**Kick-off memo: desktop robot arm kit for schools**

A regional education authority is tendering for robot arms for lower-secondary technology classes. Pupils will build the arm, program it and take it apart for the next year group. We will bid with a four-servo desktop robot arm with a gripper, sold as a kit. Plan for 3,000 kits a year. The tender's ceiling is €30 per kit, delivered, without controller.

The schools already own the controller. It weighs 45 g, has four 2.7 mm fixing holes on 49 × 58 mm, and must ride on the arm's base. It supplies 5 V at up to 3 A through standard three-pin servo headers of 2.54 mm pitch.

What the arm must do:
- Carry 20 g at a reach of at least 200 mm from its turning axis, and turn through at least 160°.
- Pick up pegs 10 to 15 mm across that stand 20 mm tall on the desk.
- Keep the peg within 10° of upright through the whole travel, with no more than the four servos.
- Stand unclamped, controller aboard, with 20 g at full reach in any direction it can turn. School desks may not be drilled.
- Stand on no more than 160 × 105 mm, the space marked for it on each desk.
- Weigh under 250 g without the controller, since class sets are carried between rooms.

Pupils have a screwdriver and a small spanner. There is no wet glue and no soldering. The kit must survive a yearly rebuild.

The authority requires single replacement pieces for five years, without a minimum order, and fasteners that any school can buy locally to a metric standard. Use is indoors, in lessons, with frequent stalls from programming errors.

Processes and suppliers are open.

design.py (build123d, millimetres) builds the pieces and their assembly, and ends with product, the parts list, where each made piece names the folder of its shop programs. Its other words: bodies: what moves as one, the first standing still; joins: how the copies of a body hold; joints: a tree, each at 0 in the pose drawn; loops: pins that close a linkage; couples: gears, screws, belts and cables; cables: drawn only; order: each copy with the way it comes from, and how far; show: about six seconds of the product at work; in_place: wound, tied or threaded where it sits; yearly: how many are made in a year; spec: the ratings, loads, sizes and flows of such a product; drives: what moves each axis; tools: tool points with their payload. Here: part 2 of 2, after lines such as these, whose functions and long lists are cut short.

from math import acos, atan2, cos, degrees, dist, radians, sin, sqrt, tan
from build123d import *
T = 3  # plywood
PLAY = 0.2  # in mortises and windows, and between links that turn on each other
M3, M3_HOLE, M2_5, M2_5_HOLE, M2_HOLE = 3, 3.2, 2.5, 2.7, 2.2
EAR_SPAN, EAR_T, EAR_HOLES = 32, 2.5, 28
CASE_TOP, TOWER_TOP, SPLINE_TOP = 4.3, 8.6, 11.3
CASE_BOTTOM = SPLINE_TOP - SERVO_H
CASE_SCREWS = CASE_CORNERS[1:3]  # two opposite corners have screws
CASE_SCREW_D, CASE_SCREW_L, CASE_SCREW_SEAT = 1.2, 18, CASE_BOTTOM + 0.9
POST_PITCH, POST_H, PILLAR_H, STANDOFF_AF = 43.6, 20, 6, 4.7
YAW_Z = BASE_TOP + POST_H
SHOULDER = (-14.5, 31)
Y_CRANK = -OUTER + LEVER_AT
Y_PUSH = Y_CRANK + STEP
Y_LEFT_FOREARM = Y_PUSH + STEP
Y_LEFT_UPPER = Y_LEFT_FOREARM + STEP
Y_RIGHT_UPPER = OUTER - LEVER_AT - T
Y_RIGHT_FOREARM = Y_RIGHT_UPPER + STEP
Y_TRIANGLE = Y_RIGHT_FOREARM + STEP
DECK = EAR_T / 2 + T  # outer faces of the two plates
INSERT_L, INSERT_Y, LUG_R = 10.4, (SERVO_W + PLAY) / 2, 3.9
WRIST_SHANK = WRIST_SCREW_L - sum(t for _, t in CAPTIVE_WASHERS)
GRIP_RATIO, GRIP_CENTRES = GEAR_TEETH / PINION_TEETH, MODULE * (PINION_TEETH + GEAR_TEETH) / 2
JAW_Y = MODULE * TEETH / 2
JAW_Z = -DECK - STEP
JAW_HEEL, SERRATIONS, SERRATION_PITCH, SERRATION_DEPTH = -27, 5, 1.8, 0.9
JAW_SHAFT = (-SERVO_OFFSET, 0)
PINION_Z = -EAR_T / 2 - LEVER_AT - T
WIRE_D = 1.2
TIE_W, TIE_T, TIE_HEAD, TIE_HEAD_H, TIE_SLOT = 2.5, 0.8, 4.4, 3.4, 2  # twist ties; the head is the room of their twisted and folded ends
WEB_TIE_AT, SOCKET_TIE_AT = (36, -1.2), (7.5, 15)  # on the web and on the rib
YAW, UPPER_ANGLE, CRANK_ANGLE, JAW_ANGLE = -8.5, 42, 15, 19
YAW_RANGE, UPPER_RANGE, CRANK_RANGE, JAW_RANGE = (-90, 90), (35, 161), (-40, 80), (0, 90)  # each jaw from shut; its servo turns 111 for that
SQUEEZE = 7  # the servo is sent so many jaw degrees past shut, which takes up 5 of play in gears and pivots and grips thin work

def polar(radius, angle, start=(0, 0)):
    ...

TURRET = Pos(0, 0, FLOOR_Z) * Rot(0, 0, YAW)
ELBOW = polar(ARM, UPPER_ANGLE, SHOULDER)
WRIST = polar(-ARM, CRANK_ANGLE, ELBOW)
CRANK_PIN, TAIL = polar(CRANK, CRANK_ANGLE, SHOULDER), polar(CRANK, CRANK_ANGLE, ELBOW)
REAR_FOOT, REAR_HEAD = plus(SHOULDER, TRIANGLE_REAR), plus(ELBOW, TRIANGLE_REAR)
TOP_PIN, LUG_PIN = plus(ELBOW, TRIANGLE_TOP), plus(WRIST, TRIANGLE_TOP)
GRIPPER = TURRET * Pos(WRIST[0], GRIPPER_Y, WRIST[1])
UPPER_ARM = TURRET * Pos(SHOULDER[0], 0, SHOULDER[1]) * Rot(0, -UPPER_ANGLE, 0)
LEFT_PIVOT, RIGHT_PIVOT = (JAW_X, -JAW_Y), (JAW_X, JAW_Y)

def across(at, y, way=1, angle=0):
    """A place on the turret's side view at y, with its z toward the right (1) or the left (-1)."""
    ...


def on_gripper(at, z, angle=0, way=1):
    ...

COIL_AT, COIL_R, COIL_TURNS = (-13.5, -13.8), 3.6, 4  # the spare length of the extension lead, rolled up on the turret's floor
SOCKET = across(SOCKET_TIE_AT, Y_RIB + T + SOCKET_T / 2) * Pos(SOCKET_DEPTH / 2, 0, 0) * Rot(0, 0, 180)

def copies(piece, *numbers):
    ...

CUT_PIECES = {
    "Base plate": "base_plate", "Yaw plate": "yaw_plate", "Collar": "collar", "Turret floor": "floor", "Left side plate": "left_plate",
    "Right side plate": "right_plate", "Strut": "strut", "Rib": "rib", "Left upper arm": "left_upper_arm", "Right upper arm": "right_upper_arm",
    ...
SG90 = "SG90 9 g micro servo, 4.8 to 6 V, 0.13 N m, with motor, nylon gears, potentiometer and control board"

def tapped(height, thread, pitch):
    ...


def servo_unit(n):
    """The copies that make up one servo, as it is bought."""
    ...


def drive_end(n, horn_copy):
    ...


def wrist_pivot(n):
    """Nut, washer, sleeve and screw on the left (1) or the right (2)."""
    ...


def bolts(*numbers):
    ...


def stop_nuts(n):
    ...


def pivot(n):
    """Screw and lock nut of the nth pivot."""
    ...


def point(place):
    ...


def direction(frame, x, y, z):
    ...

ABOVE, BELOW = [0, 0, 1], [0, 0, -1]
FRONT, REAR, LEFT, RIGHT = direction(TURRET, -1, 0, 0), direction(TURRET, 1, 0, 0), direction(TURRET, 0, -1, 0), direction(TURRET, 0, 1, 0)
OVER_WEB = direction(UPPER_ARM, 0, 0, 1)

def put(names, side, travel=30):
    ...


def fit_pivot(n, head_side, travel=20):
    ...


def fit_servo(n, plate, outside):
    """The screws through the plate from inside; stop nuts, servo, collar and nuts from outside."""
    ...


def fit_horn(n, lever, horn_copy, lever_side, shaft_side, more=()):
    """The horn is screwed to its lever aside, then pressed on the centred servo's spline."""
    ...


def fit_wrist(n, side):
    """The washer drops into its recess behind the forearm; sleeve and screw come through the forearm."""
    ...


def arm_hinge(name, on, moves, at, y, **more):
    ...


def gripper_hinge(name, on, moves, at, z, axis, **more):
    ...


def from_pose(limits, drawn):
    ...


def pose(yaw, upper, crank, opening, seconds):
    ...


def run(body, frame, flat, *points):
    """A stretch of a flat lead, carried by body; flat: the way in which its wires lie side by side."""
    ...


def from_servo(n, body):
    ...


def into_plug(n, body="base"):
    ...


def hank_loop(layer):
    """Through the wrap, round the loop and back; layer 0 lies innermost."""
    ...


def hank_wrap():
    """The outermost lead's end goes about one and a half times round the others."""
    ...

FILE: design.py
def coil():
    """Wound outward from COIL_R, turn on turn, and ending toward the rear."""
    turns = [polar(COIL_R + WIRE_D * turn / 360, 270 + turn, COIL_AT) for turn in range(0, 360 * COIL_TURNS + 1, 45)]
    return run("turret", TURRET, (0, 0, 1), *[(x, y, T + 1.6 * WIRE_D) for x, y in turns])


def under_tie():
    x, y = WEB_TIE_AT
    return run("upper arm", UPPER_ARM, (0, 1, 0), *[(x + way * TIE_W, y, -(T + WIRE_D + PLAY) / 2 - drop) for way, drop in ((1, 0.2), (0, 0), (-1, 0.2))])


def lead(*stretches):
    """The brown, red and orange wire of a flat servo lead."""
    bodies, points, flats = zip(*[p for stretch in stretches for p in stretch])
    steps = [(b - a).normalized() for a, b in zip(points, points[1:])]
    headings = [(a + b).normalized() for a, b in zip(steps[:1] + steps, steps + steps[-1:])]
    sides = []
    for heading, flat in zip(headings, flats):
        side = (flat - heading * flat.dot(heading)).normalized()
        sides.append(-side if sides and side.dot(sides[-1]) < 0 else side)
    return [{"d": WIRE_D, "finish": f"{colour} plastic",
             "through": [[body, [round(v, 2) for v in p + side * k * WIRE_D], [round(v, 3) for v in heading]]
                         for body, p, side, heading in zip(bodies, points, sides, headings)]}
            for k, colour in zip((-1, 0, 1), ("#5a3020", "#d02a20", "#f5a623"))]


WORLD = Location()
TURRET_LEAD = lead(
    from_servo(1, "base"),
    run("base", WORLD, (0, 1, 0), (15, 1, 13.5), (22, 4, 16), (28, 7, 16.5), (36, 7, 14.5), (47, 2.5, 11.5), (56, 1.5, 11)),
    hank_loop(1),
    run("base", WORLD, (0, 1, 0), (56, 4.5, 15), (49, 9, 14.5), (36, 17, 13), (27, 24.5, 10)),
    into_plug(1))
ELBOW_LEAD = lead(
    from_servo(2, "turret"),
    run("turret", TURRET, (0, 1, 1), (-24.5, -41, 28.5)),
    run("turret", TURRET, (0, 1, 0), (-23.5, -42.5, 24)),
    run("turret", TURRET, (0, 1, 0.5), (-17, -44, 22.3), (-10, -43.5, 21), (3, -39, 14), (16, -34.5, 8), (31, -31, 5)),
    run("base", WORLD, (0, 1, 0.5), (38.5, -20.5, 29), (50, -7.5, 14)),
    run("base", WORLD, (0, 1, 0), (57, -1.5, 9.7)),
    hank_loop(2)[:-2], hank_wrap(),
    run("base", WORLD, (1, 0, 0), (66.5, 5.5, 14), (62, 8.5, 16)),
    run("base", WORLD, (1, 1, 1), (55.5, 10.5, 17), (50, 13.5, 18.5)),
    into_plug(2))
SHOULDER_LEAD = lead(
    from_servo(3, "turret"),
    run("turret", TURRET, (0, -1, 1), (-24.5, 41, 28.5)),
    run("turret", TURRET, (0, 1, 0), (-23.5, 41.5, 24), (-17, 41, 21), (-5, 37, 14), (8, 33, 5), (19, 30, -4)),
    run("turret", TURRET, (1, 0.5, 0), (26, 23, -7)),
    run("base", WORLD, (1, 1, 0), (33.5, 11, 27), (40, 5.5, 20.5)),
    run("base", WORLD, (0, 1, 0), (47, 3.5, 16), (56, 2.5, 12.8)),
    hank_loop(0),
    run("base", WORLD, (0, 1, 0), (59, 4.5, 13.2), (55, 8.5, 10)),
    into_plug(3))
GRIP_LEAD = lead(
    from_servo(4, "gripper"),
    run("gripper", GRIPPER, (1, 1, 0), (-16.5, -2.5, 10.3)),
    run("gripper", GRIPPER, (1, 0, 0), (-16, -7.5, 7.5)),
    run("gripper", GRIPPER, (1, 1, 0), (-11, -11.5, 7)),
    run("gripper", GRIPPER, (0, 1, 0), (-4, -12.5, 11.5), (3, -11.5, 19), (11, -8, 23.5), (20, -5, 23.2)),
    run("left forearm", GRIPPER, (0, 1, 0), (29, -3, 20), (36.5, -2, 13.5), (38.5, -2, 5.5)),
    run("upper arm", UPPER_ARM, (0, 1, 0), (26, 2.8, 10), (21.3, 1.5, 6)),
    run("upper arm", UPPER_ARM, (0, 1, 0), (23.5, -1.5, 2.6), (29, -2.4, 2.4), (36, -2.4, 3.1), (45, -2, 3.9), (56.5, 0.4, 3.7)),
    run("upper arm", UPPER_ARM, (0, 1, 0), (60.2, 0.5, 0), (56.5, 0.4, -3.7), (44.5, -0.8, -4.1)),
    under_tie(),
    run("upper arm", UPPER_ARM, (0, 1, 0), (30.5, 0.5, -5), (30.5, 3.5, -9.5)),
    run("turret", TURRET, (0, 1, 0), (10.5, 4.5, 34), (5.5, 4.8, 25)),
    run("turret", TURRET, (-1, 1, 0), (1.5, 5, 17.5)),
    run("turret", TURRET, (0, 0, 1), (-4, 6, 13.3), (-10, 7.6, 13.8), (-13.8, 7.7, 14.6), (-16.8, 4.2, 15)),
    into_plug(4, "turret"))
EXTENSION_LEAD = lead(
    run("turret", SOCKET, (0, -1, 0), (1, 0, 0), (-1, 0, 0)),
    run("turret", TURRET, (0, 0, 1), (16.3, 3, 13.3), (15, 6.8, 10), (10, 7, 7.3), (5.8, 4, 6), (4.6, -1, 5.8), (2.8, -6.5, 7), (-3, -10, 9)),
    run("turret", TURRET, (0, 0, 1), (-10, -10.2, 9.2), (-14, -10.1, 8.8), (-17.2, -13.8, 6.5)),
    coil(),
    run("turret", TURRET, (0, 0, 1), (-2, -22.3, 5.2), (11, -22.3, 5.5)),
    run("turret", TURRET, (-1, 0, 1), (17.5, -22.3, 7.5)),
    run("turret", TURRET, (-1, -1, 0), (19.7, -21.6, 13)),
    run("turret", TURRET, (0, 1, 0), (21, -21, 19), (25, -21.2, 23), (30, -21.2, 20.5)),
    run("turret", TURRET, (0, 1, 1), (33, -18, 10)),
    run("turret", TURRET, (0, 0.5, 1), (36, -13.5, 2.5)),
    into_plug(5, "turret"))
JAW_TRAVEL = from_pose((JAW_RANGE[0] - SQUEEZE, JAW_RANGE[1]), JAW_ANGLE)

product = {
    "name": "Plywood four-servo desktop robot arm with gripper",
    "yearly": 3000,
    "pieces": {
        **{name: {"folder": folder, "material": "plywood", "finish": "plywood"} for name, folder in CUT_PIECES.items()},
        "Ballast strip": {"folder": "ballast_strip", "material": "mild steel S235", "finish": "zinc steel"},
        "Servo case": {"bought": SG90, "material": "ABS", "finish": "#1740c8 plastic", "grams": 8.4,
                       "threads": [{"male": False, "d": CASE_SCREW_D, "pitch": 0.25, "from": [x, y, -EAR_T], "to": [x, y, CASE_BOTTOM + CASE_SCREW_L + 2]} for x, y in CASE_SCREWS]},
        "Servo output": {"bought": SG90, "material": "PA6", "finish": "white plastic", "grams": 0.3,
                         "threads": [{"male": False, "d": 2, "pitch": 0.4, "from": [0, 0, SPLINE_TOP], "to": [0, 0, SPLINE_TOP - 6]}]},
        "Servo case screw": {"bought": SG90, "material": "mild steel S235", "finish": "zinc steel", "grams": 0.15,
                             "threads": [{"male": True, "d": CASE_SCREW_D, "pitch": 0.25, "from": [0, 0, 0], "to": [0, 0, -CASE_SCREW_L]}]},
        "Cross horn": {"bought": "SG90 servo horn, cross with two long and two short arms, screw holes opened to 1.5", "material": "PA6", "finish": "white plastic", "grams": 0.5},
        "Single horn": {"bought": "SG90 servo horn, single arm, screw holes opened to 1.5", "material": "PA6", "finish": "white plastic", "grams": 0.3},
        "Shaft screw": {"bought": "ISO7045 M2x5"},  # from the servo's bag; it cuts its own thread in the shaft
        "Horn screw": {"bought": "TAPPING 2x6"},
        "Long standoff": {"bought": "brass hexagon standoff M3 x 20, tapped through", "material": "brass C360", "finish": "brass", "grams": 2, "threads": tapped(POST_H, M3, 0.5)},
        "Short standoff": {"bought": "brass hexagon standoff M2.5 x 6, tapped through", "material": "brass C360", "finish": "brass", "grams": 0.7, "threads": tapped(PILLAR_H, M2_5, 0.45)},
        "Standoff screw": {"bought": "ISO7045 M3x12"},
        "Short screw": {"bought": "ISO7045 M2.5x8"},
        "Frame screw": {"bought": "ISO7045 M3x12"},
        "Pivot screw": {"bought": "ISO7045 M3x12"},
        "Long pivot screw": {"bought": "ISO7045 M3x16"},
        "Left pivot screw": {"bought": "ISO7045 M3x18"},  # this length is sold to DIN 7985
        "Right pivot screw": {"bought": "ISO7045 M3x25"},
        "Jaw pin screw": {"bought": "ISO7045 M3x14"},
        "Thrust washer": {"bought": "nylon washer M3, 3.2 x 6 x 1", "material": "PA6", "finish": "white plastic", "grams": 0.02},
        "Wrist screw with thread lock": {"bought": "pan head combination screw GB/T 9074.8 M2.5 x 10, with captive spring and flat washers and a nylon patch",
                                         "material": "cold-heading steel C10C", "finish": "zinc steel", "grams": 0.75,
                                         "threads": [{"male": True, "d": M2_5, "pitch": 0.45, "from": [0, 0, 0], "to": [0, 0, -WRIST_SHANK]}]},
        "Wrist sleeve": {"bought": "brass spacer sleeve for M2.5, 2.6 x 3.5 x 3.5", "material": "brass C360", "finish": "brass", "grams": 0.13},
        "Wrist washer": {"bought": "ISO7089 M2.5"},
        "Wrist nut": {"bought": "ISO4032 M2.5"},
        "Nut": {"bought": "ISO4032 M3"},
        "Lock nut": {"bought": "ISO10511 M3"},
        "Foot": {"bought": "FOOT 10x3"},
        "Plug": {"bought": "JR servo plug, 3 way, 2.54 pitch, 3 A: 5 V DC power input and pulse", "material": "PA6", "finish": "black plastic", "grams": 0.3},
        "Extension socket": {"bought": "JR servo socket, 3 way, 2.54 pitch, 3 A, of a 300 mm extension lead", "material": "PA6", "finish": "black plastic", "grams": 0.6},
        "Socket tie": {"bought": "plastic-coated wire twist tie 2.5 wide, cut to 70", "material": "mild steel S235", "finish": "white plastic", "grams": 0.3},
        "Lead tie": {"bought": "plastic-coated wire twist tie 2.5 wide, cut to 50", "material": "mild steel S235", "finish": "white plastic", "grams": 0.2},
    },
    # Pivot screws, their nuts, spacers and washers are free in both links, and are listed with one of them
    "bodies": {
        "base": ["Base plate-1"],
        "turret": ["Turret floor-1", "Left side plate-1", "Right side plate-1", "Strut-1", "Strut-2", "Rib-1", "Collar-2", "Collar-3", "Spacer-1",
                   "Plug-4", "Extension socket-1", "Socket tie-1", "Plug-5",
                   *servo_unit(2)[:-1], *servo_unit(3)[:-1], *drive_end(1, "Cross horn-1"), *bolts(*range(3, 11)), *stop_nuts(2), *stop_nuts(3), *pivot(1), *pivot(7)],
        "upper arm": ["Left upper arm-1", "Right upper arm-1", "Web-1", "Lead tie-1", *drive_end(3, "Single horn-2"), *bolts(11, 12), *pivot(3), *pivot(8)],
        "elbow crank": ["Elbow crank-1", *drive_end(2, "Single horn-1"), *pivot(2)],
        "push link": ["Push link-1"],
        "left forearm": ["Left forearm-1", *pivot(4)],
        "right forearm": ["Right forearm-1"],
        "rear link": ["Level link-1"],
        "triangle": ["Triangle-1", *pivot(5), *pivot(6)],
        "top link": ["Level link-2"],
        "gripper": ["Gripper plate-1", "Gripper plate-2", "Wrist insert-1", "Wrist lug-1", *wrist_pivot(1), *wrist_pivot(2), "Spacer-2",
                    *servo_unit(4)[:-1], *bolts(13, 14), *pivot(9), *pivot(10), *pivot(11), *copies("Thrust washer", 1, 2)],
        "grip pinion": ["Grip pinion-1", *drive_end(4, "Single horn-3")],
        "right jaw": ["Right jaw-1", "Grip gear-1", "Spacer-3", "Spacer-4", *pivot(12)],
        "left jaw": ["Left jaw-1"],
    },
    "joins": [
        *[[foot, "Base plate-1", "glue"] for foot in copies("Foot", 1, 2, 3, 4)],  # self-adhesive
        ["Socket tie-1", "Rib-1", "tie"], ["Socket tie-1", "Extension socket-1", "tie"], ["Lead tie-1", "Web-1", "tie"],
    ],
    "joints": [
        {"name": "turret", "type": "hinge", "on": "base", "moves": "turret", "at": [0, 0, YAW_Z + TOWER_TOP], "axis": ABOVE, "range": from_pose(YAW_RANGE, YAW)},
        arm_hinge("shoulder", "turret", "upper arm", SHOULDER, Y_RIGHT_UPPER, range=from_pose(UPPER_RANGE, UPPER_ANGLE)),
        # The controller keeps the crank 27 to 160 degrees below the upper arm, and above -15 while the upper arm is under 60. There all links
        # pass each other at any opening of the jaws, and the elbow servo lifts the payload against the pivots' friction within its lasting torque.
        # So the crank has its whole travel with the upper arm at 107 to 120, and part of it elsewhere
        arm_hinge("elbow", "turret", "elbow crank", SHOULDER, Y_CRANK, range=from_pose(CRANK_RANGE, CRANK_ANGLE), after={"shoulder": 110 - UPPER_ANGLE}),
        arm_hinge("crank pin", "elbow crank", "push link", CRANK_PIN, Y_PUSH),
        arm_hinge("left elbow pin", "upper arm", "left forearm", ELBOW, Y_LEFT_UPPER),
        arm_hinge("right elbow pin", "upper arm", "right forearm", ELBOW, Y_RIGHT_FOREARM),
        arm_hinge("triangle pin", "upper arm", "triangle", ELBOW, Y_TRIANGLE),
        arm_hinge("rear link pin", "turret", "rear link", REAR_FOOT, Y_RIGHT_FOREARM),
        arm_hinge("top link pin", "triangle", "top link", TOP_PIN, Y_TRIANGLE),
        arm_hinge("wrist", "left forearm", "gripper", WRIST, Y_LEFT_UPPER),
        gripper_hinge("grip", "gripper", "grip pinion", JAW_SHAFT, PINION_Z, ABOVE, range=[round(v * GRIP_RATIO, 2) for v in JAW_TRAVEL]),
        gripper_hinge("right jaw", "gripper", "right jaw", RIGHT_PIVOT, -DECK, BELOW, range=JAW_TRAVEL),
        gripper_hinge("left jaw", "gripper", "left jaw", LEFT_PIVOT, -DECK, BELOW, range=[-v for v in reversed(JAW_TRAVEL)]),
    ],
    "loops": [
        {"between": ["push link", "left forearm"], "at": point(across(TAIL, Y_LEFT_FOREARM)), "axis": LEFT},
        {"between": ["rear link", "triangle"], "at": point(across(REAR_HEAD, Y_TRIANGLE)), "axis": LEFT},
        {"between": ["top link", "gripper"], "at": point(across(LUG_PIN, Y_RIGHT_FOREARM)), "axis": LEFT},
        {"between": ["right forearm", "gripper"], "at": point(across(WRIST, Y_RIGHT_FOREARM)), "axis": LEFT},
    ],
    "couples": [
        {"follows": "right jaw", "drive": "grip", "ratio": 1 / GRIP_RATIO, "between": ["Grip gear-1", "Grip pinion-1"]},
        {"follows": "left jaw", "drive": "right jaw", "ratio": -1, "between": ["Left jaw-1", "Right jaw-1"]},
    ],
    # Each servo gives 0.13 N m at stall, half of that lasting, and turns 60 degrees in 0.12 s unloaded. The jaws are geared 13:16, the rest 1:1.
    # At the lasting torque each jaw presses with 1.3 N at the tool point, and with 0.9 N after the losses of gears and pivots.
    "drives": [{"joint": joint, "by": [f"Servo case-{n}", f"Servo output-{n}"], "rated": 0.065, "peak": 0.13, "speed": 500}
               for n, joint in enumerate(("turret", "elbow", "shoulder", "grip"), 1)],
    # The base has no fixing. With a controller of 45 g on it, it stands with the payload at full reach in any direction;
    # bare, at full reach straight ahead and out to 195 mm sideways. Loaded, the turret is swung at 150 degrees a second at most.
    # At the ends of the shoulder's and the elbow's travel the jaws lie 11 to 14 mm above the table, and take work from 13 mm high.
    # The work lies between both jaws, and the point is given on one
    "tools": [{"on": "Right jaw-1", "at": point(on_gripper(RIGHT_PIVOT, JAW_Z + T / 2, -JAW_ANGLE) * Pos(JAW_HEEL - 2 * SERRATION_PITCH, -JAW_Y, 0)), "payload_kg": 0.02}],
    # Supply: one rail of 5 V and 3 A from the buyer's controller, which stands on the short standoffs; four stalled servos draw 2.8 A.
    # Each servo holds its own driver and potentiometer. Its lead (26 AWG; brown ground, red 5 V, orange pulse of 0.5 to 2.4 ms at 50 Hz)
    # carries 0.7 A at stall: Servo case-1 to Plug-1 turret, -2 elbow, -3 shoulder, -4 jaws.
    # The jaws' lead hangs in a loop from the gripper to the web's upper window, which the stretched arm draws nearly straight. It is tied
    # under the web, and a second loop serves the shoulder. It reaches the controller through Extension socket-1 and Plug-5
    # Every servo lead is 250 long, though not drawn so in the hank, and the extension lead is 300. In use the hank is undone and the extension
    # unrolled, which gives the turret its slack, and Plug-1, -2, -3 and -5 sit on the controller; here they lie or hang loose
    # The kit has no board, brake, fan or stop button: unplugging the supply stops it.
    "cables": TURRET_LEAD + ELBOW_LEAD + SHOULDER_LEAD + GRIP_LEAD + EXTENSION_LEAD,
    "order": [
        {"put": ["Base plate-1"]},
        put(copies("Ballast strip", 1, 2), ABOVE),
        put(copies("Long standoff", 1, 2, 3, 4) + copies("Short standoff", 1, 2, 3, 4), ABOVE),
        put(copies("Standoff screw", 1, 2, 3, 4) + copies("Short screw", 1, 2, 3, 4), BELOW),
        put(copies("Foot", 1, 2, 3, 4), BELOW),
        {"group": "yaw mount", "steps": fit_servo(1, "Yaw plate-1", BELOW)},
        put("@yaw mount", ABOVE),
        put(copies("Standoff screw", 5, 6, 7, 8), ABOVE),
        *fit_horn(1, "Turret floor-1", "Cross horn-1", ABOVE, ABOVE),
        {"group": "core", "steps": [{"put": ["Rib-1"]}, put("Left upper arm-1", LEFT), *fit_pivot(1, LEFT), put("Strut-1", FRONT), put("Strut-2", REAR)]},
        put("@core", ABOVE),
        put("Web-1", RIGHT),
        put("Nut-11", OVER_WEB),
        put("Frame screw-11", LEFT),
        {"group": "left side", "steps": [
            *fit_servo(2, "Left side plate-1", LEFT),
            *fit_horn(2, "Elbow crank-1", "Single horn-1", LEFT, RIGHT, [put("Push link-1", RIGHT), *fit_pivot(2, LEFT)])]},
        put("@left side", LEFT),
        put("Nut-7", FRONT), put("Nut-8", REAR),
        put(copies("Frame screw", 7, 8), LEFT),
        {"group": "right side", "steps": [
            *fit_servo(3, "Right side plate-1", RIGHT), *fit_horn(3, "Right upper arm-1", "Single horn-2", RIGHT, LEFT),
            put("Spacer-1", LEFT), put("Level link-1", LEFT), *fit_pivot(7, LEFT)]},
        put("@right side", RIGHT),
        put("Nut-9", FRONT), put("Nut-10", REAR), put("Nut-12", OVER_WEB),
        put(copies("Frame screw", 9, 10, 12), RIGHT),
        put("Left forearm-1", ABOVE), *fit_pivot(3, LEFT), *fit_pivot(4, LEFT),
        put("Right forearm-1", RIGHT), put("Triangle-1", RIGHT), *fit_pivot(8, RIGHT), *fit_pivot(5, RIGHT),
        {"group": "gripper", "steps": [
            {"put": ["Gripper plate-1"]},
            {"put": ["Wrist lug-1"], "path": [direction(TURRET, 0, -INSERT_Y, 0), direction(TURRET, 0, 0, -3), direction(TURRET, 3, 0, 0), direction(TURRET, 0, 0, -30)]},
            put("Wrist insert-1", BELOW), put("Wrist nut-1", RIGHT, 5), put("Wrist nut-2", LEFT, 5), put(servo_unit(4), BELOW), put("Gripper plate-2", BELOW),
            put(copies("Frame screw", 13, 14), BELOW), put(copies("Nut", 13, 14), ABOVE),
            put("Left jaw-1", BELOW), put("Thrust washer-1", BELOW), *fit_pivot(10, BELOW),
            {"group": "driven jaw", "steps": [{"put": ["Right jaw-1"]}, put(copies("Spacer", 3, 4), BELOW), put("Grip gear-1", BELOW), *fit_pivot(12, BELOW)]},
            put("@driven jaw", BELOW), put("Thrust washer-2", BELOW), *fit_pivot(11, BELOW, 30),
            *fit_horn(4, "Grip pinion-1", "Single horn-3", ABOVE, BELOW)]},
        put("@gripper", FRONT, 60),
        *fit_wrist(1, LEFT), *fit_wrist(2, RIGHT),
        put("Spacer-2", RIGHT), put("Level link-2", ABOVE), *fit_pivot(9, LEFT), *fit_pivot(6, RIGHT),
        # The plugs come crimped on their leads, and are listed where the leads are laid
        put("Plug-1", RIGHT), put("Plug-2", ABOVE, 20), put("Plug-3", ABOVE),
        {"group": "coupling", "steps": [{"put": ["Extension socket-1"]}, put("Plug-4", direction(SOCKET, 1, 0, 0), 15)]},
        {"put": ["@coupling"], "path": [direction(TURRET, 0, 4, 0), direction(TURRET, 8, 0, 0), direction(TURRET, 0, 0, 11), direction(TURRET, 40, 0, 0)]},
        put("Plug-5", REAR),
        {"put": ["Socket tie-1"], "in_place": "tied"}, {"put": ["Lead tie-1"], "in_place": "tied"},
    ],
    "show": [
        pose(35, 100, 40, 50, 1), pose(35, 160, 80, 50, 0.9), pose(35, 160, 80, 8, 0.4), pose(35, 70, 5, 8, 1.1),
        pose(-40, 70, 5, 8, 0.9), pose(-40, 160, 80, 8, 1.1), pose(-40, 160, 80, 50, 0.4), pose(-40, 100, 40, 50, 0.7),
        pose(YAW, UPPER_ANGLE, CRANK_ANGLE, JAW_ANGLE, 0.8),
    ],
    "spec": {"grams": 242, "volts": 5},
}
